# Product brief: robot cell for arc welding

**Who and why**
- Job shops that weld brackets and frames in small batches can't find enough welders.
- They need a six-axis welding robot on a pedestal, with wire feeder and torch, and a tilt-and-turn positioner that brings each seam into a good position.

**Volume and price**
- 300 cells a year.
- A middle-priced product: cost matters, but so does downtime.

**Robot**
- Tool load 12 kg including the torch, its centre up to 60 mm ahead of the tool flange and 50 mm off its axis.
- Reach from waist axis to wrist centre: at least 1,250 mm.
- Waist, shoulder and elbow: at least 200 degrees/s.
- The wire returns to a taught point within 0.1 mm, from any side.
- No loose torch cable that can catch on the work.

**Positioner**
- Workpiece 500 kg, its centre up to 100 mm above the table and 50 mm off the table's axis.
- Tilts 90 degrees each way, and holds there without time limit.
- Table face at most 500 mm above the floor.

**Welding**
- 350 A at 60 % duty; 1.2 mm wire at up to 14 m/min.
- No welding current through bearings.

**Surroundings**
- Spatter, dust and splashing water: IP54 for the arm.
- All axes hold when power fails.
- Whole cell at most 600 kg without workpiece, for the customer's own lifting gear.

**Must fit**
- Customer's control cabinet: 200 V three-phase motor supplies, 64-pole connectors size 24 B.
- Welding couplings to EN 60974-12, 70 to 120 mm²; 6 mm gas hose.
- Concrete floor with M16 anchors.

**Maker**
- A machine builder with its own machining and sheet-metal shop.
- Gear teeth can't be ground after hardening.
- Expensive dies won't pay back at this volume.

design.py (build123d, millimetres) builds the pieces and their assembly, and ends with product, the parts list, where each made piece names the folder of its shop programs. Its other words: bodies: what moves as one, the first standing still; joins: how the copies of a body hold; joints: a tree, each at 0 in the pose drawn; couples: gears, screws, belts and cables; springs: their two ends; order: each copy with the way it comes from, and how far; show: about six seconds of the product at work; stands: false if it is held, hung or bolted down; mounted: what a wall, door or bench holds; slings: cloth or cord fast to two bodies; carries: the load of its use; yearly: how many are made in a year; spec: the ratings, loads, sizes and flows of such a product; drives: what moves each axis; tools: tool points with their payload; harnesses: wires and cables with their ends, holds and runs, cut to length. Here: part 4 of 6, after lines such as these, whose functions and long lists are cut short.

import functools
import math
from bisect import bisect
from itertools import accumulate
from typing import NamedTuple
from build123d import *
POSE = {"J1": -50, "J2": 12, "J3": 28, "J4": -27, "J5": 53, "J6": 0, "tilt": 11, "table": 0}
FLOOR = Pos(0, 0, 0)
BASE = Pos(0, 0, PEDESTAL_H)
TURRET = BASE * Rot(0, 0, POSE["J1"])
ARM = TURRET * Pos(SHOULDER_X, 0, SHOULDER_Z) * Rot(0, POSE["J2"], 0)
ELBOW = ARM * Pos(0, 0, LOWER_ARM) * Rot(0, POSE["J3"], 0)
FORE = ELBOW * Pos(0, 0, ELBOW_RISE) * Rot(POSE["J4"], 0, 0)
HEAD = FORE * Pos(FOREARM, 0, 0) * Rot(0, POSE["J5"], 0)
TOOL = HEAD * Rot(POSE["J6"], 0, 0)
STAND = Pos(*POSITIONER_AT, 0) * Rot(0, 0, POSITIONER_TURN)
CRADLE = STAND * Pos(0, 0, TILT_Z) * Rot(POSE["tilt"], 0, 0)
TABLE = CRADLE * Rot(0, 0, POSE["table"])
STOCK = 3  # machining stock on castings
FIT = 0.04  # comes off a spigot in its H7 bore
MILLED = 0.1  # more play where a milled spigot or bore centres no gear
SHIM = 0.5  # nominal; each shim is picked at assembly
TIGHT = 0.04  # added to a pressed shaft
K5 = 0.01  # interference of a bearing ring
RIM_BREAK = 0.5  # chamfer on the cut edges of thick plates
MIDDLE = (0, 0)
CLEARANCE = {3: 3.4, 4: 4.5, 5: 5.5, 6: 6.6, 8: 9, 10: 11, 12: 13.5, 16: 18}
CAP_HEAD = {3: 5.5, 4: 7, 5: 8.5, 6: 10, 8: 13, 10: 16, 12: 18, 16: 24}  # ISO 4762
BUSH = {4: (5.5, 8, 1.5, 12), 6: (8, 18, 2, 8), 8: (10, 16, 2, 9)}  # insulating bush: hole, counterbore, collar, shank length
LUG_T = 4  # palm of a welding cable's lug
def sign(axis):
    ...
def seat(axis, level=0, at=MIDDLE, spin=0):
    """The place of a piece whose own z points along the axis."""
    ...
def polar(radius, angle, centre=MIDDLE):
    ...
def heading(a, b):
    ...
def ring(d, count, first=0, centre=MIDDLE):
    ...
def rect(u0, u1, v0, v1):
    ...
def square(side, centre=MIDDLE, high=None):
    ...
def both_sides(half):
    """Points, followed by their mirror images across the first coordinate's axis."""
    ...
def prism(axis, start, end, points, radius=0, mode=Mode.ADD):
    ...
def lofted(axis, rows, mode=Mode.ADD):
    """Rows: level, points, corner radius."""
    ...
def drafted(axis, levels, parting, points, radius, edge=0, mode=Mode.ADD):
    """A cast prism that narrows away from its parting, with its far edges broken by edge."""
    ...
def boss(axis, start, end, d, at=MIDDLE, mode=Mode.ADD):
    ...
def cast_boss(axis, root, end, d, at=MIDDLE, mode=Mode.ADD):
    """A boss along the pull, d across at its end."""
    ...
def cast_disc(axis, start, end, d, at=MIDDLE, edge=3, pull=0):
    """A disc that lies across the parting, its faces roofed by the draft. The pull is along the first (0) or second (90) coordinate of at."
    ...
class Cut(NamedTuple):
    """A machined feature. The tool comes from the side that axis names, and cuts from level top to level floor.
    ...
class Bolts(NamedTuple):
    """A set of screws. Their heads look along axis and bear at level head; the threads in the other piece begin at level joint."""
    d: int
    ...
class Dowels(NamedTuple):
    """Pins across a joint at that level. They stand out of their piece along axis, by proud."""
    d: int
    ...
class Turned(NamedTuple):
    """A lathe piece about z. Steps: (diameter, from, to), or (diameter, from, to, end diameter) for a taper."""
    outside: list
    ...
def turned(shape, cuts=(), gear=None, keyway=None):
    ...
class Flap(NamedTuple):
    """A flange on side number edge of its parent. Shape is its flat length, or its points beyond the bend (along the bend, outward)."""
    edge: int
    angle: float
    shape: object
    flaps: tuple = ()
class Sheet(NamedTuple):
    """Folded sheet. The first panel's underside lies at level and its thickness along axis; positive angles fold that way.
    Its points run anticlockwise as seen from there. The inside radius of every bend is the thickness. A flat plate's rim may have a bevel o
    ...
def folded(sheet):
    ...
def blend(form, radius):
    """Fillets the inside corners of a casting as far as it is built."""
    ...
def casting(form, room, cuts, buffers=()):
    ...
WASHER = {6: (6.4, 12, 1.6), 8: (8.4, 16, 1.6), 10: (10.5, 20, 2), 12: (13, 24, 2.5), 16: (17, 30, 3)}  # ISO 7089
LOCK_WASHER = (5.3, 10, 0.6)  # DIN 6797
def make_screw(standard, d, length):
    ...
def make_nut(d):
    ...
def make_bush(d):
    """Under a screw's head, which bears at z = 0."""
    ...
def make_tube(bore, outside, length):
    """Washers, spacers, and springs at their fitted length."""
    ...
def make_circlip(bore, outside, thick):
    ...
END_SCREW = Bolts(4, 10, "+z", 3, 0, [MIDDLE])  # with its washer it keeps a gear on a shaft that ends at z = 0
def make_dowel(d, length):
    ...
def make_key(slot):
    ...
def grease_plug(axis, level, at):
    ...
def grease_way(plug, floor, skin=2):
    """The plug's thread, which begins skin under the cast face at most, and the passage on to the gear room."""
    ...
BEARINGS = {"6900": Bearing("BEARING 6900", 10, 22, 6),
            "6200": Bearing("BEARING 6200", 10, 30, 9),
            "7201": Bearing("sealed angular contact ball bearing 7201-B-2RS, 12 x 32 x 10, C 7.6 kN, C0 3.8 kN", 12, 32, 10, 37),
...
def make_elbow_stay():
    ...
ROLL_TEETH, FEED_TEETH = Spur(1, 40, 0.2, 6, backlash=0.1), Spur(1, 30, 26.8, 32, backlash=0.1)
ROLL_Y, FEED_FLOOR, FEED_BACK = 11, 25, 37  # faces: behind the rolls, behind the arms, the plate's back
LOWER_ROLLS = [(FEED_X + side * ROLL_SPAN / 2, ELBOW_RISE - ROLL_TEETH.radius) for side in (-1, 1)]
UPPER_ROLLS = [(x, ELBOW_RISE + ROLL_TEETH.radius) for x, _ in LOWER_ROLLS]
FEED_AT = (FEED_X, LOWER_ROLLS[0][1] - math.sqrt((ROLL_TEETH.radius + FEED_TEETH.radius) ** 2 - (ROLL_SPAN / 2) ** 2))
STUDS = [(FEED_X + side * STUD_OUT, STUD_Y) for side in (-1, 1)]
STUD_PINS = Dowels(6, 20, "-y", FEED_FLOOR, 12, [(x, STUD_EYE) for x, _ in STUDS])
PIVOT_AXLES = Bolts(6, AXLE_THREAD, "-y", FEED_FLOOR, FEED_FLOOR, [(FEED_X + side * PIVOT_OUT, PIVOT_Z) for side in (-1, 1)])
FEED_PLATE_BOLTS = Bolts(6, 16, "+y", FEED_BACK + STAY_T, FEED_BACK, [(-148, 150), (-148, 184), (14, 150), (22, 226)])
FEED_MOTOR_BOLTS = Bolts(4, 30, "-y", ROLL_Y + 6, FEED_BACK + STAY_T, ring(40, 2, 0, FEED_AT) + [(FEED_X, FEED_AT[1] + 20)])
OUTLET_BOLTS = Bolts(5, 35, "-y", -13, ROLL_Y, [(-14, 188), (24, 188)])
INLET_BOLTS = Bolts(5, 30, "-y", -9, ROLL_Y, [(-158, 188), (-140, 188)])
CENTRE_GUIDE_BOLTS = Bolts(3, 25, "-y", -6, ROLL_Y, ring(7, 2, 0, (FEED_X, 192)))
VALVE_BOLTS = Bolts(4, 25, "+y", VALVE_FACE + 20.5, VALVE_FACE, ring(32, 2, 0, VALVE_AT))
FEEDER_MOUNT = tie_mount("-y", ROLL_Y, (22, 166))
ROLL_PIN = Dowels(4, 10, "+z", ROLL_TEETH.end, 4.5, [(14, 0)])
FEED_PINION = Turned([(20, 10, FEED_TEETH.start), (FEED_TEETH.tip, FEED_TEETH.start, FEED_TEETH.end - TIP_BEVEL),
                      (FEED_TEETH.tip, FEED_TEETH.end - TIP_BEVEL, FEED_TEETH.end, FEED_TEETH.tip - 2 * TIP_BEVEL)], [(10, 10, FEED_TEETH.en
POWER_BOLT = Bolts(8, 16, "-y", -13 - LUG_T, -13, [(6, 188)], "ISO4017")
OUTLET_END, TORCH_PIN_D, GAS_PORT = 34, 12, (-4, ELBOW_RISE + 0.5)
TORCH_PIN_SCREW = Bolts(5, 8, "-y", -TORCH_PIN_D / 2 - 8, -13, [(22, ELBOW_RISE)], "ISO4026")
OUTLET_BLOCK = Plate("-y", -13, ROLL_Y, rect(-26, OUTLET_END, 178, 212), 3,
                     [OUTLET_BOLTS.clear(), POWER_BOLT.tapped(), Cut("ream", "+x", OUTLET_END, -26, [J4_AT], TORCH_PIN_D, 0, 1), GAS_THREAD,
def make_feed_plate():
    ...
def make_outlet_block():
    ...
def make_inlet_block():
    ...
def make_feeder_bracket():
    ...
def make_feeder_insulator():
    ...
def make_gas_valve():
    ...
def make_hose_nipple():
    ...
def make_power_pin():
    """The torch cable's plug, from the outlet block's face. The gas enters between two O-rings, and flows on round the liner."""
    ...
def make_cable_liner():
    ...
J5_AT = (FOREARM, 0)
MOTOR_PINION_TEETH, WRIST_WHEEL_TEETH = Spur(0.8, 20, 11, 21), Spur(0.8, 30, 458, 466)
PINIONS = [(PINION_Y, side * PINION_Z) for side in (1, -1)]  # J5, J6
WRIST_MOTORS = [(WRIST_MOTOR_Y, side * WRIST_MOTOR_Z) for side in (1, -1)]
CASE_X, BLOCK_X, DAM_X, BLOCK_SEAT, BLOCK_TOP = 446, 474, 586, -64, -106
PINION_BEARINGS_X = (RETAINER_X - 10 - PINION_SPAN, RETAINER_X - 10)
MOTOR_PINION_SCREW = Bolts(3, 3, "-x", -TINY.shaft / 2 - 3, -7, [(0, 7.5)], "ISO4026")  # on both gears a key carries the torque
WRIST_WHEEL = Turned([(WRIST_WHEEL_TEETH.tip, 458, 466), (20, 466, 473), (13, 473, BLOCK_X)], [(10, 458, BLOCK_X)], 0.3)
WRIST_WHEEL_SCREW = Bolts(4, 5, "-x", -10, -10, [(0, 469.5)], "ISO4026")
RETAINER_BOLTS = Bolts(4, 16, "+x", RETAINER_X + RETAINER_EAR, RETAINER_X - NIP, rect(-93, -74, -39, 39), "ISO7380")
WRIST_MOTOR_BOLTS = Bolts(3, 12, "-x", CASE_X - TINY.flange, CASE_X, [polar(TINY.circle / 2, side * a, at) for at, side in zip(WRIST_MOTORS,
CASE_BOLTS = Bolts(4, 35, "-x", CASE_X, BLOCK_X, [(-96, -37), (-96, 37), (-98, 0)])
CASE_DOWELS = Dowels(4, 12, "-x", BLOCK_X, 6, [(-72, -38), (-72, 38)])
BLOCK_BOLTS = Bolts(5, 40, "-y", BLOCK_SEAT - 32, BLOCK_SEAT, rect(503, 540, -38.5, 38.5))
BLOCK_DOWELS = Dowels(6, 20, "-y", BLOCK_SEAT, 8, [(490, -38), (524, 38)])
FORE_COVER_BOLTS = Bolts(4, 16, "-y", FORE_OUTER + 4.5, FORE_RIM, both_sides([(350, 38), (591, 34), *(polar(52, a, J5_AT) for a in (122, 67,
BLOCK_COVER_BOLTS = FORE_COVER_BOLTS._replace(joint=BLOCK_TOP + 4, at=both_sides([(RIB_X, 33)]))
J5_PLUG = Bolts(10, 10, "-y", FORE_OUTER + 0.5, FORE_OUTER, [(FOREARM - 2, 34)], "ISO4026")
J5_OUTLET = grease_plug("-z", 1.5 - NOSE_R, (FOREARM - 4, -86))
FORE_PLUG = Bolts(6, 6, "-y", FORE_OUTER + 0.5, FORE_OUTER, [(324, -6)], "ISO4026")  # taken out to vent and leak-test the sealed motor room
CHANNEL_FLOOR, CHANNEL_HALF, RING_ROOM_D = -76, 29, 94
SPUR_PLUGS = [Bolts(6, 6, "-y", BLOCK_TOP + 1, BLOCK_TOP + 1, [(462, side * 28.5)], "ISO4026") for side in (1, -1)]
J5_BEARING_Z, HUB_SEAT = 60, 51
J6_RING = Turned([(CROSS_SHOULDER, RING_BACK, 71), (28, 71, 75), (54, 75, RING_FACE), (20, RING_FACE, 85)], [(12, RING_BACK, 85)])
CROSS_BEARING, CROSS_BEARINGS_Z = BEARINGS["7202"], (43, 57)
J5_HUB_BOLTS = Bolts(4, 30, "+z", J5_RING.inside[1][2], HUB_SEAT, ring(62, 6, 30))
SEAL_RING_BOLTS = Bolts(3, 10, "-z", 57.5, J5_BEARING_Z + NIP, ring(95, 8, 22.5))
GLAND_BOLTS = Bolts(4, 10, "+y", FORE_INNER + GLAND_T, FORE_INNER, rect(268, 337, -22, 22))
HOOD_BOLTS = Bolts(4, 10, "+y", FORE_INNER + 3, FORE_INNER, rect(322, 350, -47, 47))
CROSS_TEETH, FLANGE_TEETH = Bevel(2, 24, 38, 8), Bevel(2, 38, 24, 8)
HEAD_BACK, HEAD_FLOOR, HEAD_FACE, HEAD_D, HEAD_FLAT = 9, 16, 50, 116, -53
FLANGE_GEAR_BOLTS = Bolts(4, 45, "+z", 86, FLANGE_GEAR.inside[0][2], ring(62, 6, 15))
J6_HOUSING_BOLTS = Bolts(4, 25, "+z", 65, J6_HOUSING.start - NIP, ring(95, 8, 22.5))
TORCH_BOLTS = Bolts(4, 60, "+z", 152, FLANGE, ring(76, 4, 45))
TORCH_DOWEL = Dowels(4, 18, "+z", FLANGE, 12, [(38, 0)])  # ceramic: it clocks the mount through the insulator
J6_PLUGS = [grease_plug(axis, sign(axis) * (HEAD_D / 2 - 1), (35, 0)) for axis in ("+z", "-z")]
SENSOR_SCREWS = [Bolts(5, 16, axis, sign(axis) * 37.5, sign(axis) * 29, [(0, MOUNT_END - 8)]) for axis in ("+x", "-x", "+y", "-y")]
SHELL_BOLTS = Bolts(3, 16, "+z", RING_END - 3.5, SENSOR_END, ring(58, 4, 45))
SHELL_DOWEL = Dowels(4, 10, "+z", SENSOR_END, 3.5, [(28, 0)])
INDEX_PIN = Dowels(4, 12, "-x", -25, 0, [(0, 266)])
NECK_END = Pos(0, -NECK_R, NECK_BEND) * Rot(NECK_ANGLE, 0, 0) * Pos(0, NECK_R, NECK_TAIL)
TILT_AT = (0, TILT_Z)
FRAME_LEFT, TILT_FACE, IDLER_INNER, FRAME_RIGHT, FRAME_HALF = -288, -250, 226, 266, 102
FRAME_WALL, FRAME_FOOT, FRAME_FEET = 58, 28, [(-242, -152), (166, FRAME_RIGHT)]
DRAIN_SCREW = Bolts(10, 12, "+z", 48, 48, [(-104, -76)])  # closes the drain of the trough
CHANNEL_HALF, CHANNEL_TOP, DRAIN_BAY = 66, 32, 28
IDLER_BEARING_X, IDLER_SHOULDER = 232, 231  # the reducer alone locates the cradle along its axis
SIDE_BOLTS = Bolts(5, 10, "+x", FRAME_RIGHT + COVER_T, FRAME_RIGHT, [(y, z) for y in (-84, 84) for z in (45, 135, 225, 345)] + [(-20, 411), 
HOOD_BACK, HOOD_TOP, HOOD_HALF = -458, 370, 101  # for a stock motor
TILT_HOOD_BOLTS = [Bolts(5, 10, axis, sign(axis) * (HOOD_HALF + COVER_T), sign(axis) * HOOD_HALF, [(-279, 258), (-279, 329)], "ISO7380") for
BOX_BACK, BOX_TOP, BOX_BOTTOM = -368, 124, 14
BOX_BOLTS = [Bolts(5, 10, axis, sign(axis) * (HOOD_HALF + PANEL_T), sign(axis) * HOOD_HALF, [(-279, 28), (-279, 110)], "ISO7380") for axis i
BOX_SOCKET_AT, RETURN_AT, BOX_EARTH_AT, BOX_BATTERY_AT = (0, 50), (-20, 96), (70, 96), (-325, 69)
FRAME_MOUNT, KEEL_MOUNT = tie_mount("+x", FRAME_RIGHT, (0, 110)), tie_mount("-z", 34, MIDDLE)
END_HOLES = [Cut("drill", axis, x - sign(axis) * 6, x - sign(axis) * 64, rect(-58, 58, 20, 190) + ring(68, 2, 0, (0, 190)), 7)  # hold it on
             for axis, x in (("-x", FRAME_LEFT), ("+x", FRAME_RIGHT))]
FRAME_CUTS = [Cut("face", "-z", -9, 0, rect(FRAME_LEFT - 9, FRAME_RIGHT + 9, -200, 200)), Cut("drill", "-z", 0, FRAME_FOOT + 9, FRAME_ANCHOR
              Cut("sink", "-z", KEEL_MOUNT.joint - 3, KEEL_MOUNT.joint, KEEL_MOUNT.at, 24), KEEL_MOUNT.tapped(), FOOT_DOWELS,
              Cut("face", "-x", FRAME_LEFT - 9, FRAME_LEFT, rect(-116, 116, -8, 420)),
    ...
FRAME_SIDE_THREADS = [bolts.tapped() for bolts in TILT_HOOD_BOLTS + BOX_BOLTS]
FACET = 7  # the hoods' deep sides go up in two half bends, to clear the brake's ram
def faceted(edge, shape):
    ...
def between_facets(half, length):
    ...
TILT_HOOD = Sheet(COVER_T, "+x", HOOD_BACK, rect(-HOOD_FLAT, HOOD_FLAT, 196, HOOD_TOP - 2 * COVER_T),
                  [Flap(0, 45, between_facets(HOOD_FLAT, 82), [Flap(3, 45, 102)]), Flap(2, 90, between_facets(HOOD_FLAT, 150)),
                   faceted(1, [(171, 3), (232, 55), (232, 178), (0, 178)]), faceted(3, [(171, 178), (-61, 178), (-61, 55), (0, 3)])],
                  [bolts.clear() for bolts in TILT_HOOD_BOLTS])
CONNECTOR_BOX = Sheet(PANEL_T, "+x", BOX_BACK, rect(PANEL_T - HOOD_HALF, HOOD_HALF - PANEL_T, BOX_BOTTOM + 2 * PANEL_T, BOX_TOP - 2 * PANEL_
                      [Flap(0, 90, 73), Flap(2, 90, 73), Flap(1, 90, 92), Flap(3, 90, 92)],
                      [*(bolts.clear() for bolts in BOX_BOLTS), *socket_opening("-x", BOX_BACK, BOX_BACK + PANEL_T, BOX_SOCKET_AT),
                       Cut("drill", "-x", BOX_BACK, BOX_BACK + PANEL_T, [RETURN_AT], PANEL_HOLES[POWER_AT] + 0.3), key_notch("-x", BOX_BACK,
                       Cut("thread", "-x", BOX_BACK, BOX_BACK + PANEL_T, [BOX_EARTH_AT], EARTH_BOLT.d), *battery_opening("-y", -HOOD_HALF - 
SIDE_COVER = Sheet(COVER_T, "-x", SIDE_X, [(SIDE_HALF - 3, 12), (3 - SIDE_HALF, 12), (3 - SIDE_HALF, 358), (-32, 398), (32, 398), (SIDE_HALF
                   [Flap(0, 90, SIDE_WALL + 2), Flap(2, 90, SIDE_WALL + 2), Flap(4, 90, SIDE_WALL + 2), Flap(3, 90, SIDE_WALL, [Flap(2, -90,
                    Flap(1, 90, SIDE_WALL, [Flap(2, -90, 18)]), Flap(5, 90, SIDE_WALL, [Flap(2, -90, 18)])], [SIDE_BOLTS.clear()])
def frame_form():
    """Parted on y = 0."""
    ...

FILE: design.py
@functools.cache
def frame_room():  # the cored inside
    with BuildPart() as room:
        prism("y", FRAME_WALL - FRAME_HALF, FRAME_HALF - FRAME_WALL,
              [(FRAME_LEFT + 18, -12), (FRAME_RIGHT - 18, -12), (FRAME_RIGHT - 18, 150, 5), (222, 150, 5), (170, 62, 150), (60, 32, 150), (-90, 32, 150), (-190, 62, 120),
               (-238, 150, 60), (-240, 180, 6), (FRAME_LEFT + 18, 180, 6)])
        prism("x", FRAME_LEFT + 18, FRAME_RIGHT - 18, rect(-CHANNEL_HALF, CHANNEL_HALF, -12, CHANNEL_TOP), 5)
        prism("z", -12, CHANNEL_TOP, square(DRAIN_BAY, *DRAIN_SCREW.at), 3)
        for start, end in ((FRAME_LEFT - 12, FRAME_LEFT + 24), (FRAME_RIGHT - 24, FRAME_RIGHT + 12)):  # cable ways
            prism("x", start, end, rect(-34, 34, 16, 96), 12)
        prism("x", FRAME_LEFT - 12, FRAME_LEFT + 24, rect(-24, 24, 142, 170), 12)
        prism("x", FRAME_LEFT - 12, FRAME_LEFT - 2, rect(-113, 113, -8, 413))  # a flat end to stand on
        for holes in END_HOLES:
            for at in holes.at:
                boss("x", holes.top, holes.top + sign(holes.axis) * 18, 19, at)
        boss("x", FRAME_LEFT - 12, TILT_FACE + 12, R192.spigot - 10, TILT_AT)
        boss("x", IDLER_INNER - 12, FRAME_RIGHT + 12, 84, TILT_AT)
    return room.part


def make_positioner_frame():
    return casting(frame_form(), frame_room(), [*END_HOLES, *FRAME_CUTS, *FRAME_SIDE_THREADS])


def make_tilt_motor_hood():
    return folded(TILT_HOOD)


def make_connector_box():
    return folded(CONNECTOR_BOX)


def make_side_cover():
    return folded(SIDE_COVER)


# ---------------------------------------------------------------- cradle and table: origin on the tilt axis
CRADLE_LEFT, CRADLE_RIGHT, CRADLE_HALF, CRADLE_SKIRT = TILT_FACE + R192.output, 202, 86, -36
TABLE_FACE = 44
TABLE_OUT, TABLE_MOTOR_Z = TABLE_FACE + R160.output, TABLE_FACE - MOTOR_BACK
TABLE_D, TABLE_T, TABLE_UNDER, FIXTURE_T = 420, 18.35, 106, 9.53
TABLE_SKIM = 0.35  # ground off each face of the plate
TABLE_TOP = TABLE_UNDER + TABLE_T
FIXTURE_TOP = TABLE_TOP + FIXTURE_T
TILT_HUB_BOLTS = R192.carrier_bolts.along("+x", TILT_FACE)
TABLE_MOTOR_BOLTS = MEDIUM.bolts(20).along("+z", TABLE_MOTOR_Z)
TRUNNION = Turned([(70 + K5, CRADLE_RIGHT - PILOT, IDLER_BEARING_X + 16), (78, IDLER_BEARING_X + 16, 253)], [(38, CRADLE_RIGHT - PILOT, 253)], 1)
TRUNNION_BOLTS = Bolts(6, 60, "+z", 245, TRUNNION.start, ring(55, 6))
CABLE_GUARD = Turned([(38, 213, TRUNNION.end), (43, TRUNNION.end, 256)], [(34, 213, 252), (34, 252, 256, 41)])
TRUNNION_CUTS = [TRUNNION_BOLTS.sunk(TRUNNION.end), TRUNNION_BOLTS.clear_from_behind()]
TABLE_HUB = Turned([(222, 58, 102)], [(172, 58, TABLE_OUT - PILOT), (R160.carrier, TABLE_OUT - PILOT, TABLE_OUT)], 1)  # its web closes the reducer's grease room
TABLE_HUB_BOLTS = R160.carrier_bolts._replace(length=20, head=R160.output + 6).along("+z", TABLE_FACE)
TABLE_BOLTS = Bolts(8, 25, "+z", TABLE_TOP - 11, TABLE_HUB.end, ring(196, 12))
TABLE_CAP = Turned([(BUSH[8][1] - 0.2, 0, 10.5)], [(CAP_HEAD[8] - TIGHT, 0, 8.3)], 0.3)  # with the bush it encloses the earthed head
TABLE_DOWELS = Dowels(10, 26, "+z", TABLE_HUB.end, 14, ring(196, 2, 15))  # ceramic
JACKING_THREADS = Cut("thread", "+z", TABLE_HUB.end, TABLE_OUT - PILOT, ring(146, 3), 8)
TABLE_HUB_CUTS = [JACKING_THREADS, TABLE_HUB_BOLTS.sunk(TABLE_HUB.end), TABLE_HUB_BOLTS.clear(), TABLE_BOLTS.tapped(), TABLE_DOWELS.seats()]
# The welding return: a sprung brass shoe runs in conductive grease on an unbroken copper ring, screwed to the table's ground underside
BRUSH_AT, BRUSH_FLOOR, TRACK_T = polar(132, 25), 56, 6.35
TRACK_Z = TABLE_UNDER - TRACK_T
TRACK_BOLTS = Bolts(6, 14, "-z", TRACK_Z, TABLE_UNDER, ring(318, 8, 22.5))
RETURN_RING = Sheet(TRACK_T, "+z", TRACK_Z, [(*p, 169) for p in square(338)], cuts=[TRACK_BOLTS.clear(), Cut("drill", "-z", TRACK_Z, TABLE_UNDER, [MIDDLE], 230)])
BRUSH_BUSH = Turned([(27.9, 22, TABLE_FACE), (34, TABLE_FACE, 90)], [(18, 22, BRUSH_FLOOR), (24, BRUSH_FLOOR, 90)], 0.3)
BRUSH = Turned([(17.8, -4, 76), (23.8, 76, 94), (32, 94, TRACK_Z)])
BRUSH_SPRING = (18.6, 23.4, BRUSH.outside[1][1] - BRUSH_FLOOR)
BRUSH_BOLT = Bolts(8, 16, "-z", BRUSH.start - LUG_T, BRUSH.start, [MIDDLE])
SKIRT_BOLTS = [Bolts(5, 10, axis, sign(axis) * (CRADLE_HALF + COVER_T), sign(axis) * CRADLE_HALF, [(0, -12), (46, -12)]) for axis in ("-y", "+y")]
CRADLE_MOUNT = tie_mount("-z", TABLE_MOTOR_Z, (78, 0))  # far inboard, so that a long stretch of the harness lies on the tilt axis
TABLE_PLUGS = [grease_plug(axis, sign(axis) * (CRADLE_HALF + 3), (0, 14)) for axis in ("-y", "+y")]
CRADLE_PORTS = [cut for plug in TABLE_PLUGS for cut in grease_way(plug, sign(plug.axis) * 39, 1)]
CRADLE_CUTS = [Cut("pocket", "+z", TABLE_FACE + STOCK, TABLE_FACE, rect(-98, 148, -98, 98), 8, 60), Cut("pocket", "-z", TABLE_MOTOR_Z - STOCK, TABLE_MOTOR_Z, square(MEDIUM.frame + 6), 8, 60),
               *drive_seat(R160, MEDIUM, TABLE_MOTOR_BOLTS, "+z", TABLE_FACE, MIDDLE), Cut("recess", "+z", TABLE_FACE, 0, [BRUSH_AT], 28),
               Cut("sink", "-z", CRADLE_MOUNT.joint - 3, CRADLE_MOUNT.joint, CRADLE_MOUNT.at, 24), CRADLE_MOUNT.tapped(),
               Cut("face", "-x", CRADLE_LEFT - PILOT - 8, CRADLE_LEFT - PILOT, square(164)), Cut("bore", "-x", CRADLE_LEFT - PILOT, CRADLE_LEFT, [MIDDLE], R192.carrier + MILLED, 0, 0.5),
               TILT_HUB_BOLTS.tapped(), Cut("face", "+x", CRADLE_RIGHT + 8, CRADLE_RIGHT, square(190, high=130)),
               Cut("bore", "+x", CRADLE_RIGHT, TRUNNION.start, [MIDDLE], 70 + FIT, 0, 0.5), Cut("recess", "+x", TRUNNION.start, 168, [MIDDLE], 38), TRUNNION_BOLTS.along("+x").tapped(),
               *(cut for bolts in SKIRT_BOLTS for cut in (Cut("pocket", bolts.axis, bolts.joint * 1.1, bolts.joint, rect(-112, 146, CRADLE_SKIRT - 10, -1)), bolts.tapped_through(bolts.joint * 0.8)))]
PAN_BOTTOM = -188
PAN_SIDE = -4 - PAN_BOTTOM - 2 * COVER_T
PAN_FLAT = CRADLE_HALF - COVER_T - FACET
TABLE_HOOD = Sheet(COVER_T, "+z", PAN_BOTTOM, rect(-88, 130, -PAN_FLAT, PAN_FLAT),
                   [*(Flap(edge, 90, between_facets(PAN_FLAT, PAN_SIDE + CRADLE_SKIRT + 2)) for edge in (1, 3)), faceted(0, PAN_SIDE - FACET), faceted(2, PAN_SIDE - FACET)],
                   [bolts.clear() for bolts in SKIRT_BOLTS])


@functools.cache
def cradle_form():
    """Parted on z = 0."""
    with BuildPart() as form:
        plan = both_sides([(CRADLE_LEFT + 6, -62, 4), (-128, -62, 20), (-98, -CRADLE_HALF - 4, 14), (CRADLE_RIGHT + 4, -CRADLE_HALF - 4, 14)])
        drafted("z", (CRADLE_SKIRT, 0, 22), 0, plan, 0, edge=3)
        cast_boss("z", 10, TABLE_FACE + STOCK, 172)
        blend(form, 5)
        drafted("z", (10, TABLE_FACE + STOCK - 0.5), 0, rect(50, CRADLE_RIGHT + 3, -70, 70), 12)
        cast_boss("z", 10, TABLE_FACE + STOCK, 44, BRUSH_AT)
        drafted("z", (10, TABLE_FACE - 1), 0, rect(CRADLE_LEFT + 8, -50, -42, 42), 6)
        drafted("z", (-18, 0, 15), 0, rect(174, 194, -CRADLE_HALF - 8.5, 6 - CRADLE_HALF), 4, edge=2)  # pad for the zeroing gauge
        cast_disc("x", CRADLE_LEFT - PILOT - STOCK, CRADLE_LEFT + 24, 156, edge=5, pull=90)
        cast_disc("x", CRADLE_RIGHT - 28, CRADLE_RIGHT + 4.5, 104, edge=5, pull=90)
    return form.part


@functools.cache
def cradle_room():  # the cored inside
    with BuildPart() as room:
        drafted("z", (CRADLE_SKIRT - 2, TABLE_MOTOR_Z - STOCK), CRADLE_SKIRT - 2, rect(-84, 174, -76, 76), 14, edge=4)
        prism("z", 0, 20, rect(118, 172, -54, 54), 10)
        prism("z", CRADLE_SKIRT - 2, 28, rect(-142, -96, -28, 28), 10)
        boss("z", 0, TABLE_FACE + 8, MEDIUM.pilot - 8)
    return room.part


def make_cradle():
    return casting(cradle_form(), cradle_room(), CRADLE_CUTS + CRADLE_PORTS)


def make_trunnion():
    return turned(TRUNNION, TRUNNION_CUTS)


def make_table_hub():
    return turned(TABLE_HUB, TABLE_HUB_CUTS)


def make_brush_bush():
    return turned(BRUSH_BUSH)


def make_return_brush():
    return turned(BRUSH, [BRUSH_BOLT.tapped()])


def make_table_motor_hood():
    return folded(TABLE_HOOD)


# The fixture: a plate, a stop bar and three strap clamps, each with its bolt into the table and its jack screw.
WORK_FOOT_T, STRAP_T = 10, 19.05
STRAP_Z = FIXTURE_TOP + WORK_FOOT_T
STRAP_REACH, JACK_BACK = 34, 34
STRAPS = [((34, -6), 150), ((-166, -12), 70), ((16, 150), 240)]  # bolt, and the way the strap points
FIXTURE_DOWELS = Dowels(10, 20, "+z", TABLE_TOP, 9, [(-180, 44), (112, 146)])
FIXTURE_BOLTS = Bolts(12, 25, "+z", FIXTURE_TOP, TABLE_TOP, [(-160, -84), (30, -122), (-60, 182)], "ISO4017")
BAR_BOLT = Bolts(12, 35, "+z", FIXTURE_TOP + FIXTURE_T, TABLE_TOP, [(146, 14)], "ISO4017")
STOP_BAR = Sheet(FIXTURE_T, "+z", 0, [(*p, 4) for p in rect(-18, 18, -22, 120)], cuts=[Cut("drill", "+z", FIXTURE_T, 0, [MIDDLE], CLEARANCE[BAR_BOLT.d])])
STRAP_BOLTS = Bolts(12, 55, "+z", STRAP_Z + STRAP_T + WASHER[12][2], TABLE_TOP, [at for at, _ in STRAPS], "ISO4017")
JACK_BOLTS = Bolts(12, 45, "+z", FIXTURE_TOP + 45, STRAP_Z + STRAP_T, [polar(-JACK_BACK, angle, at) for at, angle in STRAPS])
TABLE_THREADS = Cut("thread", "+z", TABLE_TOP, TABLE_UNDER, ring(300, 4, 45), 8)  # for smaller fixtures
TABLE_PLATE = Sheet(TABLE_T + 2 * TABLE_SKIM, "+z", TABLE_UNDER - TABLE_SKIM, [(*p, TABLE_D / 2) for p in square(TABLE_D)],
                    cuts=[*(Cut("face", axis, z + sign(axis), z, square(TABLE_D + 20)) for axis, z in (("+z", TABLE_TOP), ("-z", TABLE_UNDER))),
                          *TABLE_BOLTS.bushed(TABLE_TOP, TABLE_UNDER), *(bolts.tapped_through(TABLE_UNDER) for bolts in (FIXTURE_BOLTS, BAR_BOLT, STRAP_BOLTS)), TABLE_THREADS,
                          FIXTURE_DOWELS.seats(TABLE_UNDER), TRACK_BOLTS.tapped(), *TABLE_DOWELS.slotted(TABLE_DOWELS.mates(TABLE_TOP)._replace(top=TABLE_UNDER))],
                    bevel=RIM_BREAK)
TABLE_INSULATOR = Sheet(TABLE_UNDER - TABLE_HUB.end, "+z", TABLE_HUB.end, [(*p, 114) for p in square(228)],
                        cuts=[Cut("drill", "+z", TABLE_UNDER, TABLE_HUB.end, at, d) for at, d in ((TABLE_BOLTS.at + TABLE_DOWELS.at, 10.4), (TABLE_HUB_BOLTS.at, 17))])
FIXTURE_HOLES = Cut("drill", "+z", FIXTURE_TOP, TABLE_TOP, [(-30, 10), (0, 100), (-130, 70)], 8)  # under the workpiece; they hold the plate on the mill
FIXTURE_PLATE = Sheet(FIXTURE_T, "+z", TABLE_TOP, [(*p, 6) for p in [(-180, -100), (62, -142), (168, 4), (120, 168), (-76, 198), (-204, 50)]],
                      cuts=[FIXTURE_BOLTS.clear(), BAR_BOLT.clear(), STRAP_BOLTS.clear(), FIXTURE_HOLES, *FIXTURE_DOWELS.slotted(FIXTURE_DOWELS.mates(FIXTURE_TOP))], bevel=RIM_BREAK)
STRAP = Sheet(STRAP_T, "+z", 0, both_sides([(-JACK_BACK - 14, -17, 4), (STRAP_REACH - 16, -17, 4), (STRAP_REACH, -9, 4)]),
              cuts=[Cut("drill", "+z", STRAP_T, 0, [MIDDLE], CLEARANCE[12]), Cut("thread", "+z", STRAP_T, 0, [(-JACK_BACK, 0)], 12)])


def make_table():
    return folded(TABLE_PLATE)


def make_return_ring():
    return folded(RETURN_RING)


def make_table_insulator():
    return folded(TABLE_INSULATOR)


def make_fixture_plate():
    return folded(FIXTURE_PLATE)


def make_stop_bar():
    return folded(STOP_BAR)


def make_clamp_strap():
    return folded(STRAP)


# ---------------------------------------------------------------- sample workpiece: a tacked bracket of two flanged cheeks
WORK_TURN, WORK_LEAN, WORK_T = 70, 12, 5
WORK = Pos(-30, 22, STRAP_Z) * Rot(0, 0, WORK_TURN)
CHEEK = [(-8, -40, 0), (-36, 142, 200), (-104, 276, 170), (-52, 410, 170), (23, 469, 0)]
FAR_CHEEK = [(6, -8, 0), (-72, 130, 200), (-156, 292, 170), (-124, 436, 150), (-55, 492, 0)]


def make_workpiece():
    with BuildPart() as upper:
        for edge, y, back in ((CHEEK, 0, [(124, 461, 0), (77, -40, 0)]), (FAR_CHEEK, 104, [(110, 470, 0), (77, -8, 0)])):
            prism("y", y, y + WORK_T, edge + back)
            prism("y", y + 1, y + 46, [(x - 2, z, r) for x, z, r in edge] + [(x + WORK_T, z, r) for x, z, r in reversed(edge)])
        lofted("y", [(y, [(x0, -30), (x1, 142), (x2, 240), (x2 + WORK_T, 240), (x1 + WORK_T, 142), (x0 + WORK_T, -30)])
                     for y, x0, x1, x2 in ((40, -11, -38, -86), (110, 17, -79, -130))])  # web
        prism("x", -140, -30, rect(68, 80, 140, 226), 5, Mode.SUBTRACT)
        prism("y", -40, 108, [(76, -40), (83, -40), (131, 464), (122, 464)])  # back plate
        lofted("y", [(y, [(x0, z0), (x1, z1), (x1, z1 + 7), (x0, z0 + 7)]) for y, x0, z0, x1, z1 in ((2, 22, 464, 150, 458), (150, -56, 488, 110, 468))])  # top plate
        prism("y", -40, 6, [(108, 459), (176, 466), (176, 473), (108, 466)])
        boss("y", -14, 2, 42, (70, 300))
        boss("y", -15, 8, 24, (70, 300), Mode.SUBTRACT)
        boss("x", 107, 160, 46, (-16, 232))
        prism("y", -10, 2, [(-46, 226), (22, 140), (46, 158), (-4, 222), (76, 238), (72, 262)], 8)
    with BuildPart() as work:
        add(Rot(-WORK_LEAN, 0, 0) * upper.part)
        prism("z", -100, -1, square(600), mode=Mode.SUBTRACT)
        prism("z", -WORK_FOOT_T, 0, [(-42, -48), (116, -48), (116, 156), (-60, 156)], 8)
    return work.part


# ---------------------------------------------------------------- where everything stands
ALONG = seat("+x")
J4_AXIS = FORE * ALONG
J4_SEAT = ELBOW * seat("+x", 0, J4_AT)
J5_SEAT, J5_AXIS = FORE * seat("-y", 0, J5_AT), HEAD * seat("-y")
J6_SEAT, J6_AXIS = HEAD * ALONG, TOOL * ALONG
CROSS_AXIS = J5_AXIS * Rot(0, 0, 180 / CROSS_TEETH.teeth)
NOZZLE_AXIS = J6_AXIS * NECK_END
CENTRE_AXIS = TURRET * Rot(0, 0, CENTRE_TEETH.meshed(J1_PINION_TEETH, -90, -90))
IDLER_SPIN = IDLER_TEETH.meshed(J4_WHEEL_TEETH, POSE["J4"], IDLER_ANGLE)
IDLER_AXIS = ELBOW * seat("+x", 0, IDLER_AT, IDLER_SPIN)
PINION_AXES = [FORE * seat("+x", 0, at, spin) for at, spin in zip(PINIONS, (180, 180))]
LOWER_SPINS = [ROLL_TEETH.meshed(FEED_TEETH, 0, heading(FEED_AT, at)) for at in LOWER_ROLLS]
ROLL_AXES = [ELBOW * seat("-y", ROLL_Y, at, spin) for at, spin in zip(LOWER_ROLLS + UPPER_ROLLS, LOWER_SPINS + [ROLL_TEETH.meshed(ROLL_TEETH, spin, 90) for spin in LOWER_SPINS])]
FEED_AXIS = ELBOW * seat("-y", FEED_BACK, FEED_AT)
PIVOT_AXES = [ELBOW * place for place in PIVOT_AXLES.places()]
BRUSH_AXIS = CRADLE * Pos(*BRUSH_AT)
STUD_AXES = [ELBOW * Pos(*at) for at in STUDS]
SOCKETS = [BASE * seat("-x", PANEL_FACE, SOCKET_AT), STAND * seat("-x", BOX_BACK, BOX_SOCKET_AT)]
BATTERIES = [BASE * seat("-x", PANEL_FACE, BATTERY_AT), STAND * seat("-y", -HOOD_HALF - PANEL_T, BOX_BATTERY_AT, 90)]
WELD_SOCKETS = [BASE * seat("-x", PANEL_FACE, POWER_AT), STAND * seat("-x", BOX_BACK, RETURN_AT)]
EARTH_STUDS = [BASE * seat("-x", PANEL_FACE, EARTH_AT), STAND * seat("-x", BOX_BACK, BOX_EARTH_AT)]
FEED_SOCKET, GAS_UNION = (BASE * seat("-x", PANEL_FACE, at) for at in (CONTROL_AT, GAS_AT))

SADDLES = [*(ARM * seat("-y", CLAMP_Y, (0, z)) for z in CLAMP_Z), ELBOW * seat("-y", ELBOW_CLAMP_BOLTS.joint, ELBOW_HOLD, ELBOW_HOLD_ANGLE)]
# Coaxial drives: reducer, its place, the body that carries the case, the body that the carrier turns.
GEARED = {"J2": (R160, TURRET * seat("-y", J2_FACE, J2_AT), "turret", "lower arm"), "J3": (R134, ELBOW * seat("-y", J3_FACE), "elbow", "lower arm"),
          "Tilt": (R192, STAND * seat("+x", TILT_FACE, TILT_AT), "ground", "cradle"), "Table": (R160, CRADLE * seat("+z", TABLE_FACE), "cradle", "table")}


class Motor(NamedTuple):
    size: str
    number: int
    body: str
    place: Location
    spin: float = 0

    def copy(self, part):
        return f"{part} {self.size}-{self.number}"


BEHIND = Pos(0, 0, -MOTOR_BACK)
INPUTS = {axis: place * Pos(0, 0, (MOTOR_BACK - GEARHEAD_BACK) * (reducer is R192)) for axis, (reducer, place, _, _) in GEARED.items()}
MOTORS = {"J1": Motor("130", 1, "turret", TURRET * seat("-z", J1_MOTOR_Z, J1_MOTOR_AT, 180)),
          "J2": Motor("130", 2, "turret", GEARED["J2"][1] * BEHIND * Rot(0, 0, -90), 90),
          "J3": Motor("90", 1, "elbow", GEARED["J3"][1] * BEHIND * Rot(0, 0, 90), -90),
          "J4": Motor("60", 1, "elbow", ELBOW * seat("+x", ELBOW_BACK, J4_MOTOR_AT), J4_PINION_TEETH.meshed(IDLER_WHEEL_TEETH, IDLER_SPIN, J4_MOTOR_ANGLE)),
          **{axis: Motor("40", k + 1, "forearm", FORE * seat("+x", CASE_X, WRIST_MOTORS[k]), MOTOR_PINION_TEETH.meshed(WRIST_WHEEL_TEETH, 180, heading(PINIONS[k], WRIST_MOTORS[k])))
             for k, axis in enumerate(("J5", "J6"))},
          "Tilt": Motor("130", 3, "ground", INPUTS["Tilt"] * BEHIND * Rot(0, 0, -90), 90),
          "Table": Motor("90", 2, "cradle", GEARED["Table"][1] * BEHIND)}


def stators(size):
    return [motor.place for motor in MOTORS.values() if motor.size == size]


def rotors(size):
    return [motor.place * Rot(0, 0, motor.spin) for motor in MOTORS.values() if motor.size == size]


def plugs(which):
    x, _, z = BIG.socket(which)[0]
    return [MOTORS[axis].place * seat("+x", x, (0, z)) for axis in ("J1", "J2", "Tilt")]


def up(place, z, flipped=False):
    return place * Pos(0, 0, z) * Rot(180 * flipped, 0, 0)


PINION_BODIES = dict(zip(("J5 pinion", "J6 pinion"), PINION_AXES))
# Each bearing: its place, the body of its inner ring, the body of its outer ring.
BEARING_PLACES = {"6900": [(up(IDLER_AXIS, IDLER_BEARINGS_X[0]), "J4 idler", "elbow"), *((up(axis, BLOCK_X), body, "forearm") for body, axis in PINION_BODIES.items())],
                  "6200": [(up(IDLER_AXIS, IDLER_BEARINGS_X[1]), "J4 idler", "elbow")],
                  "7201": [(up(axis, x), body, "forearm") for body, axis in PINION_BODIES.items() for x in PINION_BEARINGS_X],
                  "7202": [(up(J5_AXIS, z), "cross shaft", "wrist head") for z in CROSS_BEARINGS_Z],
                  "6815": [(up(TURRET, CENTRE_GEAR.outside[-1][1]), "centre gear", "turret")],
                  "6914": [(up(CRADLE * ALONG, IDLER_BEARING_X), "cradle", "ground")],
                  "7812": [(up(J4_SEAT, J4_REAR_BEARING_X), "forearm", "elbow")],
                  "7817": [(up(J4_SEAT, J4_FRONT_BEARING_X), "forearm", "elbow")],
                  "RA7008": [(up(J5_SEAT, J5_BEARING_Z), "wrist head", "forearm"), (up(J6_SEAT, HEAD_FACE), "flange", "wrist head")]}


def rings(size, make):
    piece = make(BEARINGS[size])
    return [place * piece for place, _, _ in BEARING_PLACES[size]]


SHAFT_ENDS = {"cross shaft": up(CROSS_AXIS, J6_RING.end), "J5 pinion": up(PINION_AXES[0], WRIST_WHEEL.start, True), "J6 pinion": up(PINION_AXES[1], WRIST_WHEEL.start, True),
              "wire feed": up(FEED_AXIS, FEED_PINION.end)}
TIE_MOUNTS = [("elbow", ELBOW, ELBOW_MOUNT), ("elbow", ELBOW, FEEDER_MOUNT), ("ground", STAND, FRAME_MOUNT), ("cradle", CRADLE, CRADLE_MOUNT), ("ground", STAND, KEEL_MOUNT)]
# Each kind of dowel: its sets, as (body, frame, dowels, the piece that they are pressed into).
DOWELS = {"Dowel": [("forearm", FORE, CASE_DOWELS, "Gear block"), ("flange", J6_AXIS, INDEX_PIN, "Holder shell")],
          "Dowel 4x10": [*((f"roll {k}", axis, ROLL_PIN, f"Roll gear-{k}") for k, axis in enumerate(ROLL_AXES, 1)), ("flange", J6_AXIS, SHELL_DOWEL, "Shock sensor head")],
          "Dowel 6x20": [("elbow", ELBOW, COVER_DOWELS, "Elbow housing"), ("elbow", ELBOW, STUD_PINS, "Feed plate"), ("forearm", FORE, BLOCK_DOWELS, "Forearm")],
          "Dowel 8x24": [("ground", BASE, BASE_DOWELS, "Pedestal top")],
          "Dowel 10x20": [*(("lower arm", ARM, dowel, f"{axis} reducer carrier") for dowel, axis in zip(HUB_DOWELS, ("J2", "J3"))), ("table", TABLE, FIXTURE_DOWELS, "Table")],
          "Torch dowel": [("flange", J6_AXIS, TORCH_DOWEL, "Tool flange")],
          "Table dowel": [("table", TABLE, TABLE_DOWELS, "Table hub")]}
GREASE_PLUGS = {"J1": [("turret", TURRET, J1_OUTLET)], "J2": [("turret", TURRET, J2_INLET), ("lower arm", ARM, HUB_OUTLETS[0])],
                "J3": [("elbow", ELBOW, J3_INLET), ("lower arm", ARM, HUB_OUTLETS[1])], "J4": [("elbow", ELBOW, J4_OUTLET)], "J5": [("forearm", FORE, J5_OUTLET)],
                "J6": [("wrist head", HEAD, plug) for plug in J6_PLUGS], "Tilt": [("ground", GEARED["Tilt"][1], plug) for plug in TILT_PLUGS],
                "Table": [("cradle", CRADLE, plug) for plug in TABLE_PLUGS]}
# Each kind of screw: its sets, as (body, frame, screws).
SCREWS = {"Base bolt": [("ground", BASE, BASE_BOLTS)],
          "J1 carrier screw": [("ground", BASE, J1_CARRIER_BOLTS)],
          "Pipe screw": [("ground", BASE, PIPE_BOLTS)],
          "Panel screw": [("ground", BASE, PANEL_BOLTS)],
          "Stay screw": [("ground", BASE, STAY_BOLTS)],
          "Earth screw": [("ground", place, EARTH_BOLT) for place in EARTH_STUDS],
          "Socket screw": [("ground", place, SOCKET_BOLTS) for place in SOCKETS],
          "Battery screw": [("ground", place, bolts) for bolts in (BATTERY_BOLTS, LID_BOLTS) for place in BATTERIES],
          "Turret screw": [("turret", TURRET, J1_TOP_BOLTS)],
          "J1 case screw": [("turret", TURRET, J1_UNDER_BOLTS)],
          "Centre gear screw": [("centre gear", CENTRE_AXIS, CENTRE_GEAR_BOLTS)],
          "J1 pinion set screw": [("J1 rotor", rotors("130")[0], J1_PINION_SCREW)],
          "Motor screw M8": [("turret", TURRET, J1_MOTOR_BOLTS), ("turret", TURRET, J2_MOTOR_BOLTS), ("ground", GEARED["Tilt"][1], TILT_MOTOR_BOLTS)],
          "Motor screw M6": [("elbow", ELBOW, J3_MOTOR_BOLTS), ("cradle", CRADLE, TABLE_MOTOR_BOLTS)],
          "Motor screw M4": [("elbow", ELBOW, J4_MOTOR_BOLTS)],
          "Motor screw M3": [("forearm", FORE, WRIST_MOTOR_BOLTS)],
          "Input gear screw": [(f"{axis} rotor", place, INPUT_SCREW) for axis, place in INPUTS.items()],
          **{f"{axis} case screw": [(body, place, reducer.case_bolts)] for axis, (reducer, place, body, _) in GEARED.items()},
          "Grease plug": [plug for pair in GREASE_PLUGS.values() for plug in pair],
          "Bracket screw": [("turret", TURRET, TURRET_GUIDE_BOLTS), ("lower arm", ARM, ARM_PLATE_BOLTS), ("elbow", ELBOW, ELBOW_STAY_BOLTS)],
          "Feeder screw": [("elbow", ELBOW, FEEDER_BOLTS)],
          "Filler plug": [("turret", TURRET, J1_PLUG), ("elbow", ELBOW, J4_PLUG), ("forearm", FORE, J5_PLUG)],
          "Vent plug": [("forearm", FORE, FORE_PLUG)],
          "J2 hub screw": [("lower arm", ARM, J2_HUB_BOLTS)],
          "J3 hub screw": [("lower arm", ARM, J3_HUB_BOLTS)],
          "Shoulder cap screw": [("lower arm", ARM, J2_CAP_BOLTS)],
          "Elbow cap screw": [("lower arm", ARM, J3_CAP_BOLTS)],
          "Saddle screw": [("lower arm", ARM, CLAMP_BOLTS), ("elbow", ELBOW, ELBOW_CLAMP_BOLTS), ("turret", TURRET * Rot(0, 0, EXIT_ANGLE), CLIP_BOLT)],
          "Tie mount screw": TIE_MOUNTS,
          "Gear cover screw": [("elbow", ELBOW, GEAR_COVER_BOLTS)],
          "Cover screw": [("elbow", ELBOW, JUNCTION_BOLTS), ("ground", STAND, SIDE_BOLTS), *(("cradle", CRADLE, bolts) for bolts in SKIRT_BOLTS)],
          "J4 wheel screw": [("forearm", J4_AXIS, J4_WHEEL_BOLTS)],
          "Forearm screw": [("forearm", J4_AXIS, FOREARM_BOLTS)],
          "Set screw M4": [("J4 rotor", rotors("60")[0], J4_PINION_SCREW), *((body, axis, WRIST_WHEEL_SCREW) for body, axis in PINION_BODIES.items())],
          "Set screw M3": [(body, axis, MOTOR_PINION_SCREW) for body, axis in zip(("J5 rotor", "J6 rotor"), rotors("40"))],
          "Set screw M5": [("elbow", ELBOW, TORCH_PIN_SCREW)],
          "Coupler screw": [("elbow", ELBOW, COUPLER_BOLTS)],
          "Guide screw": [("elbow", ELBOW, CENTRE_GUIDE_BOLTS)],
          "Retainer screw": [("forearm", FORE, RETAINER_BOLTS)],
          "Gland screw": [("forearm", FORE, GLAND_BOLTS)],
          "Feed plate screw": [("elbow", ELBOW, FEED_PLATE_BOLTS)],
          "Feed motor screw": [("elbow", ELBOW, FEED_MOTOR_BOLTS)],
          "Outlet screw": [("elbow", ELBOW, OUTLET_BOLTS)],
          "Inlet screw": [("elbow", ELBOW, INLET_BOLTS)],
          "Valve screw": [("elbow", ELBOW, VALVE_BOLTS)],
          "Power bolt": [("elbow", ELBOW, POWER_BOLT)],
          "Motor case screw": [("forearm", FORE, CASE_BOLTS)],
          "Gear block screw": [("forearm", FORE, BLOCK_BOLTS)],
          "Forearm cover screw": [("forearm", FORE, FORE_COVER_BOLTS), ("forearm", FORE, BLOCK_COVER_BOLTS)],
          "Spur room plug": [("forearm", FORE, plug) for plug in SPUR_PLUGS],
          "Conduit cover screw": [("forearm", FORE, HOOD_BOLTS)],
          "Seal ring screw": [("forearm", J5_SEAT, SEAL_RING_BOLTS)],
          "J5 hub screw": [("wrist head", J5_AXIS, J5_HUB_BOLTS)],
          "Shaft end screw": [(body, place, END_SCREW) for body, place in SHAFT_ENDS.items()],
          "J6 housing screw": [("wrist head", J6_SEAT, J6_HOUSING_BOLTS)],
          "Flange gear screw": [("flange", J6_AXIS, FLANGE_GEAR_BOLTS)],
          "Torch screw": [("flange", J6_AXIS, TORCH_BOLTS)],
          "Sensor screw": [("flange", J6_AXIS, bolts) for bolts in SENSOR_SCREWS],
          "Shell screw": [("flange", J6_AXIS, SHELL_BOLTS)],
          "Return ring screw": [("table", TABLE, TRACK_BOLTS)],
          "Tilt hub screw": [("cradle", CRADLE, TILT_HUB_BOLTS)],
          "Trunnion screw": [("cradle", CRADLE * ALONG, TRUNNION_BOLTS)],
          "Brush screw": [("cradle", BRUSH_AXIS, BRUSH_BOLT)],
          "Hood screw": [("ground", STAND, bolts) for bolts in TILT_HOOD_BOLTS + BOX_BOLTS],
          "Table hub screw": [("table", TABLE, TABLE_HUB_BOLTS)],
          "Table screw": [("table", TABLE, TABLE_BOLTS)],
          "Fixture bolt": [("table", TABLE, FIXTURE_BOLTS)],
          "Bar bolt": [("table", TABLE, BAR_BOLT)],
          "Drain screw": [("ground", STAND, DRAIN_SCREW)],
          "Strap bolt": [("table", TABLE, STRAP_BOLTS)],
          "Jack screw": [("table", TABLE, JACK_BOLTS)]}


def screws(name):
    return [frame * place * make_screw(bolts.standard, bolts.d, bolts.length) for _, frame, bolts in SCREWS[name] for place in bolts.places()]


def at_heads(name, piece, drop=0):
    (_, frame, bolts), = SCREWS[name]
    return each([up(frame * place, -drop) for place in bolts.places()], piece)


def bushes(name):
    return at_heads(name, make_bush(SCREWS[name][0][2].d))


def washers(name):
    washer = WASHER[SCREWS[name][0][2].d]
    return at_heads(name, make_tube(*washer), washer[2])


def dowels(name):
    oversize = 0 if name.startswith("Dowel") else K5  # the ceramic ones are ground to m6, as steel ones are sold
    return [frame * place * make_dowel(pins.d + oversize, pins.length) for _, frame, pins, _ in DOWELS[name] for place in pins.places()]


def shims(name, *places):
    return each(places, make_tube(*SHIMS[name], SHIM))


def each(places, piece):
    return [place * piece for place in places]


if __name__ == "__main__":
    assembly = Compound(children=[
        FLOOR * make_pedestal_foot(),  # Pedestal foot-1
        up(FLOOR, FOOT_T) * make_pedestal_column(),  # Pedestal column-1
        BASE * make_pedestal_top(),  # Pedestal top-1
        *each([Pos(*at) for at in PEDESTAL_ANCHORS], make_anchor(FOOT_T)),  # Pedestal anchor
        BASE * make_base(),  # Base-1
        *each([BASE * Pos(*at, EAR_T) for at in BASE_BOLTS.at], make_tube(*WASHER[16])),  # Base washer
        BASE * make_cable_pipe(),  # Cable pipe-1
        up(BASE, PIPE_GROOVE_Z) * make_o_ring(PIPE_D, CORD),  # Pipe O-ring-1
        BASE * make_connector_panel(),  # Connector panel-1
        BASE * make_base_stay(),  # Base stay-1
        *each(SOCKETS, make_socket_housing()),  # Socket housing
        *each(SOCKETS, make_socket_hood()),  # Plug hood
        *each(WELD_SOCKETS, make_welding_socket()),  # Welding socket
        *each(WELD_SOCKETS, make_bulkhead_nut(PANEL_HOLES[POWER_AT])),  # Welding socket nut
        FEED_SOCKET * make_bulkhead(PANEL_HOLES[CONTROL_AT], 18, 14),  # Feeder socket-1
        FEED_SOCKET * make_bulkhead_nut(PANEL_HOLES[CONTROL_AT]),  # Feeder socket nut-1
        GAS_UNION * make_bulkhead(PANEL_HOLES[GAS_AT], 20, 18),  # Gas union-1
        GAS_UNION * make_bulkhead_nut(PANEL_HOLES[GAS_AT]),  # Gas union nut-1
        *each([up(place * Pos(*at), -PANEL_T, True) for places, bolts in ((SOCKETS, SOCKET_BOLTS), (BATTERIES, BATTERY_BOLTS)) for place in places for at in bolts.at], make_nut(4)),  # Panel nut
        *each(EARTH_STUDS, make_tube(*LOCK_WASHER)),  # Earth lock washer
        *each([up(stud, LOCK_WASHER[2]) for stud in EARTH_STUDS], make_nut(EARTH_BOLT.d)),  # Earth nut
        *each(BATTERIES, make_battery_box()),  # Battery box
        *each([place * Pos(*at, 6 - CELL_LENGTH) for place in BATTERIES for at in CELL_PLACES], make_cell()),  # Cell
        *each(BATTERIES, make_battery_lid()),  # Battery lid
        BASE * make_j1_carrier(),  # J1 reducer carrier-1
        TURRET * make_j1_case(),  # J1 reducer case-1
        CENTRE_AXIS * make_j1_input(),  # J1 reducer input-1
        up(TURRET, (TURRET_FOOT + J1_CASE.end) / 2) * make_o_ring(190, CORD),  # J1 O-ring-1
        CENTRE_AXIS * make_centre_gear(),  # Centre gear-1
        rotors("130")[0] * make_j1_pinion(),  # J1 pinion-1
        TURRET * make_turret(),  # Turret-1
        up(TURRET, 345.5, True) * make_lip_seal(*SEALS["Waist seal"]),  # Waist seal-1
        TURRET * Rot(0, 0, EXIT_ANGLE) * make_turret_guide(),  # Turret guide-1
        TURRET * J2_BUFFER.place * make_buffer(J2_BUFFER),  # J2 bumper-1
        TURRET * J2_REAR_BUFFER.place * make_buffer(J2_REAR_BUFFER),  # J2 rear bumper-1
        *each(stators("130"), make_stator(BIG)),  # Stator 130
        *each(rotors("130"), make_rotor(BIG)),  # Rotor 130
        *each(stators("130"), make_brake(BIG)),  # Brake 130
        *each(stators("130"), make_encoder(BIG)),  # Encoder 130
        *each(plugs("power"), make_angled_plug("power")),  # Power plug
        *each(plugs("encoder"), make_angled_plug("encoder")),  # Encoder plug
        *each(stators("90"), make_stator(MEDIUM)),  # Stator 90
        *each(rotors("90"), make_rotor(MEDIUM)),  # Rotor 90
        *each(stators("90"), make_brake(MEDIUM)),  # Brake 90
        *each(stators("90"), make_encoder(MEDIUM)),  # Encoder 90
        *each(stators("60"), make_stator(SMALL)),  # Stator 60
        *each(rotors("60"), make_rotor(SMALL)),  # Rotor 60
        *each(stators("60"), make_brake(SMALL)),  # Brake 60
        *each(stators("60"), make_encoder(SMALL)),  # Encoder 60
        *each(stators("40"), make_stator(TINY)),  # Stator 40
        *each(rotors("40"), make_rotor(TINY)),  # Rotor 40
        *each(stators("40"), make_brake(TINY)),  # Brake 40
        *each(stators("40"), make_encoder(TINY)),  # Encoder 40
        GEARED["J2"][1] * make_reducer_case(R160),  # J2 reducer case-1
        ARM * seat("-y", J2_FACE) * make_reducer_carrier(R160),  # J2 reducer carrier-1
        GEARED["J3"][1] * make_reducer_case(R134),  # J3 reducer case-1
        ARM * seat("-y", J3_FACE, J3_AT) * make_reducer_carrier(R134),  # J3 reducer carrier-1
        GEARED["Tilt"][1] * make_reducer_case(R192),  # Tilt reducer case-1
        CRADLE * seat("+x", TILT_FACE) * make_reducer_carrier(R192),  # Tilt reducer carrier-1
        GEARED["Table"][1] * make_reducer_case(R160),  # Table reducer case-1
        TABLE * seat("+z", TABLE_FACE) * make_reducer_carrier(R160),  # Table reducer carrier-1
        INPUTS["J2"] * make_input_gear(),  # J2 reducer input-1
        up(GEARED["J2"][1], -SPIGOT_LENGTH / 2) * make_o_ring(R160.spigot, CORD),  # J2 O-ring-1
        INPUTS["J3"] * make_input_gear(),  # J3 reducer input-1
        up(GEARED["J3"][1], -SPIGOT_LENGTH / 2) * make_o_ring(R134.spigot, CORD),  # J3 O-ring-1
        INPUTS["Tilt"] * make_input_gear(),  # Tilt reducer input-1
        INPUTS["Table"] * make_input_gear(),  # Table reducer input-1
        up(GEARED["Table"][1], -SPIGOT_LENGTH / 2) * make_o_ring(R160.spigot, CORD),  # Table O-ring-1
        *rings("6900", make_inner_ring),  # Bearing 6900 inner ring
        *rings("6900", make_outer_ring),  # Bearing 6900 outer ring

        *rings("6200", make_inner_ring),  # Bearing 6200 inner ring
        *rings("6200", make_outer_ring),  # Bearing 6200 outer ring
        *rings("7201", make_inner_ring),  # Bearing 7201 inner ring
        *rings("7201", make_outer_ring),  # Bearing 7201 outer ring
        *rings("7202", make_inner_ring),  # Bearing 7202 inner ring
        *rings("7202", make_outer_ring),  # Bearing 7202 outer ring
        *rings("6815", make_inner_ring),  # Bearing 6815 inner ring
        *rings("6815", make_outer_ring),  # Bearing 6815 outer ring
        *rings("6914", make_inner_ring),  # Bearing 6914 inner ring
        *rings("6914", make_outer_ring),  # Bearing 6914 outer ring
        *rings("7812", make_inner_ring),  # Bearing 7812 inner ring
        *rings("7812", make_outer_ring),  # Bearing 7812 outer ring
        *rings("7817", make_inner_ring),  # Bearing 7817 inner ring
        *rings("7817", make_outer_ring),  # Bearing 7817 outer ring
        *rings("RA7008", make_inner_ring),  # Bearing RA7008 inner ring
        *rings("RA7008", make_outer_ring),  # Bearing RA7008 outer ring
        ARM * make_lower_arm(),  # Lower arm-1
        ARM * make_shoulder_cap(),  # Shoulder cap-1
        ARM * make_elbow_cap(),  # Elbow cap-1
        ARM * make_arm_plate(),  # Cable plate-1
        *each([ARM * buffer.place for buffer in J3_BUFFERS], make_buffer(J3_BUFFER)),  # J3 bumper
        *washers("J2 hub screw"),  # J2 hub washer
        *washers("J3 hub screw"),  # J3 hub washer
        *each(SADDLES, make_saddle_clamp()),  # Saddle clamp
        TURRET * CLIP * make_p_clip(),  # Turret clip-1
        TURRET * make_cable_boot(),  # Cable boot-1
        *each([frame * seat(bolt.axis, bolt.joint, *bolt.at) for _, frame, bolt in TIE_MOUNTS], make_tie_mount()),  # Tie mount
        ELBOW * make_elbow_housing(),  # Elbow housing-1
        ELBOW * make_gear_cover(),  # Gear cover-1
        ELBOW * make_junction_cover(),  # Junction cover-1
        ELBOW * make_elbow_stay(),  # Elbow stay-1
        up(J4_SEAT, ELBOW_FRONT - 1, True) * make_lip_seal(*SEALS["J4 front seal"]),  # J4 front seal-1
        up(J4_SEAT, ELBOW_BACK + 0.5) * make_lip_seal(*SEALS["J4 rear seal"]),  # J4 rear seal-1
        *shims("J4 shim", up(J4_AXIS, J4_SHIM_X)),  # J4 shim
        up(J4_AXIS, J4_CIRCLIP_X) * make_circlip(*J4_CIRCLIP),  # J4 circlip-1
        J4_AXIS * make_j4_sleeve(),  # J4 seal sleeve-1
        ELBOW * make_sensor_coupler(),  # Sensor coupler-1
        J4_AXIS * make_j4_shaft(),  # J4 shaft-1
        J4_AXIS * make_j4_wheel(),  # J4 wheel-1
        IDLER_AXIS * make_idler_shaft(),  # Idler shaft-1
        IDLER_AXIS * make_idler_wheel(),  # Idler wheel-1
        IDLER_AXIS * make_key(IDLER_SLOT),  # Idler key-1
        IDLER_AXIS * make_idler_collar(),  # Idler collar-1
        rotors("60")[0] * make_j4_pinion(),  # J4 pinion-1
        ELBOW * make_feeder_bracket(),  # Feeder bracket-1
        ELBOW * make_feeder_insulator(),  # Feeder insulator-1
        *bushes("Feeder screw"),  # Feeder bush
        ELBOW * make_feed_plate(),  # Feed plate-1
        ELBOW * make_inlet_block(),  # Inlet block-1
        ELBOW * make_outlet_block(),  # Outlet block-1
        ELBOW * make_gas_valve(),  # Gas valve-1
        ELBOW * seat("-y", OUTLET_BLOCK.top, GAS_PORT) * make_hose_nipple(),  # Hose nipple-1
        up(J4_SEAT, OUTLET_END) * make_power_pin(),  # Power pin-1
        up(J4_SEAT, OUTLET_END) * make_cable_liner(),  # Cable liner-1
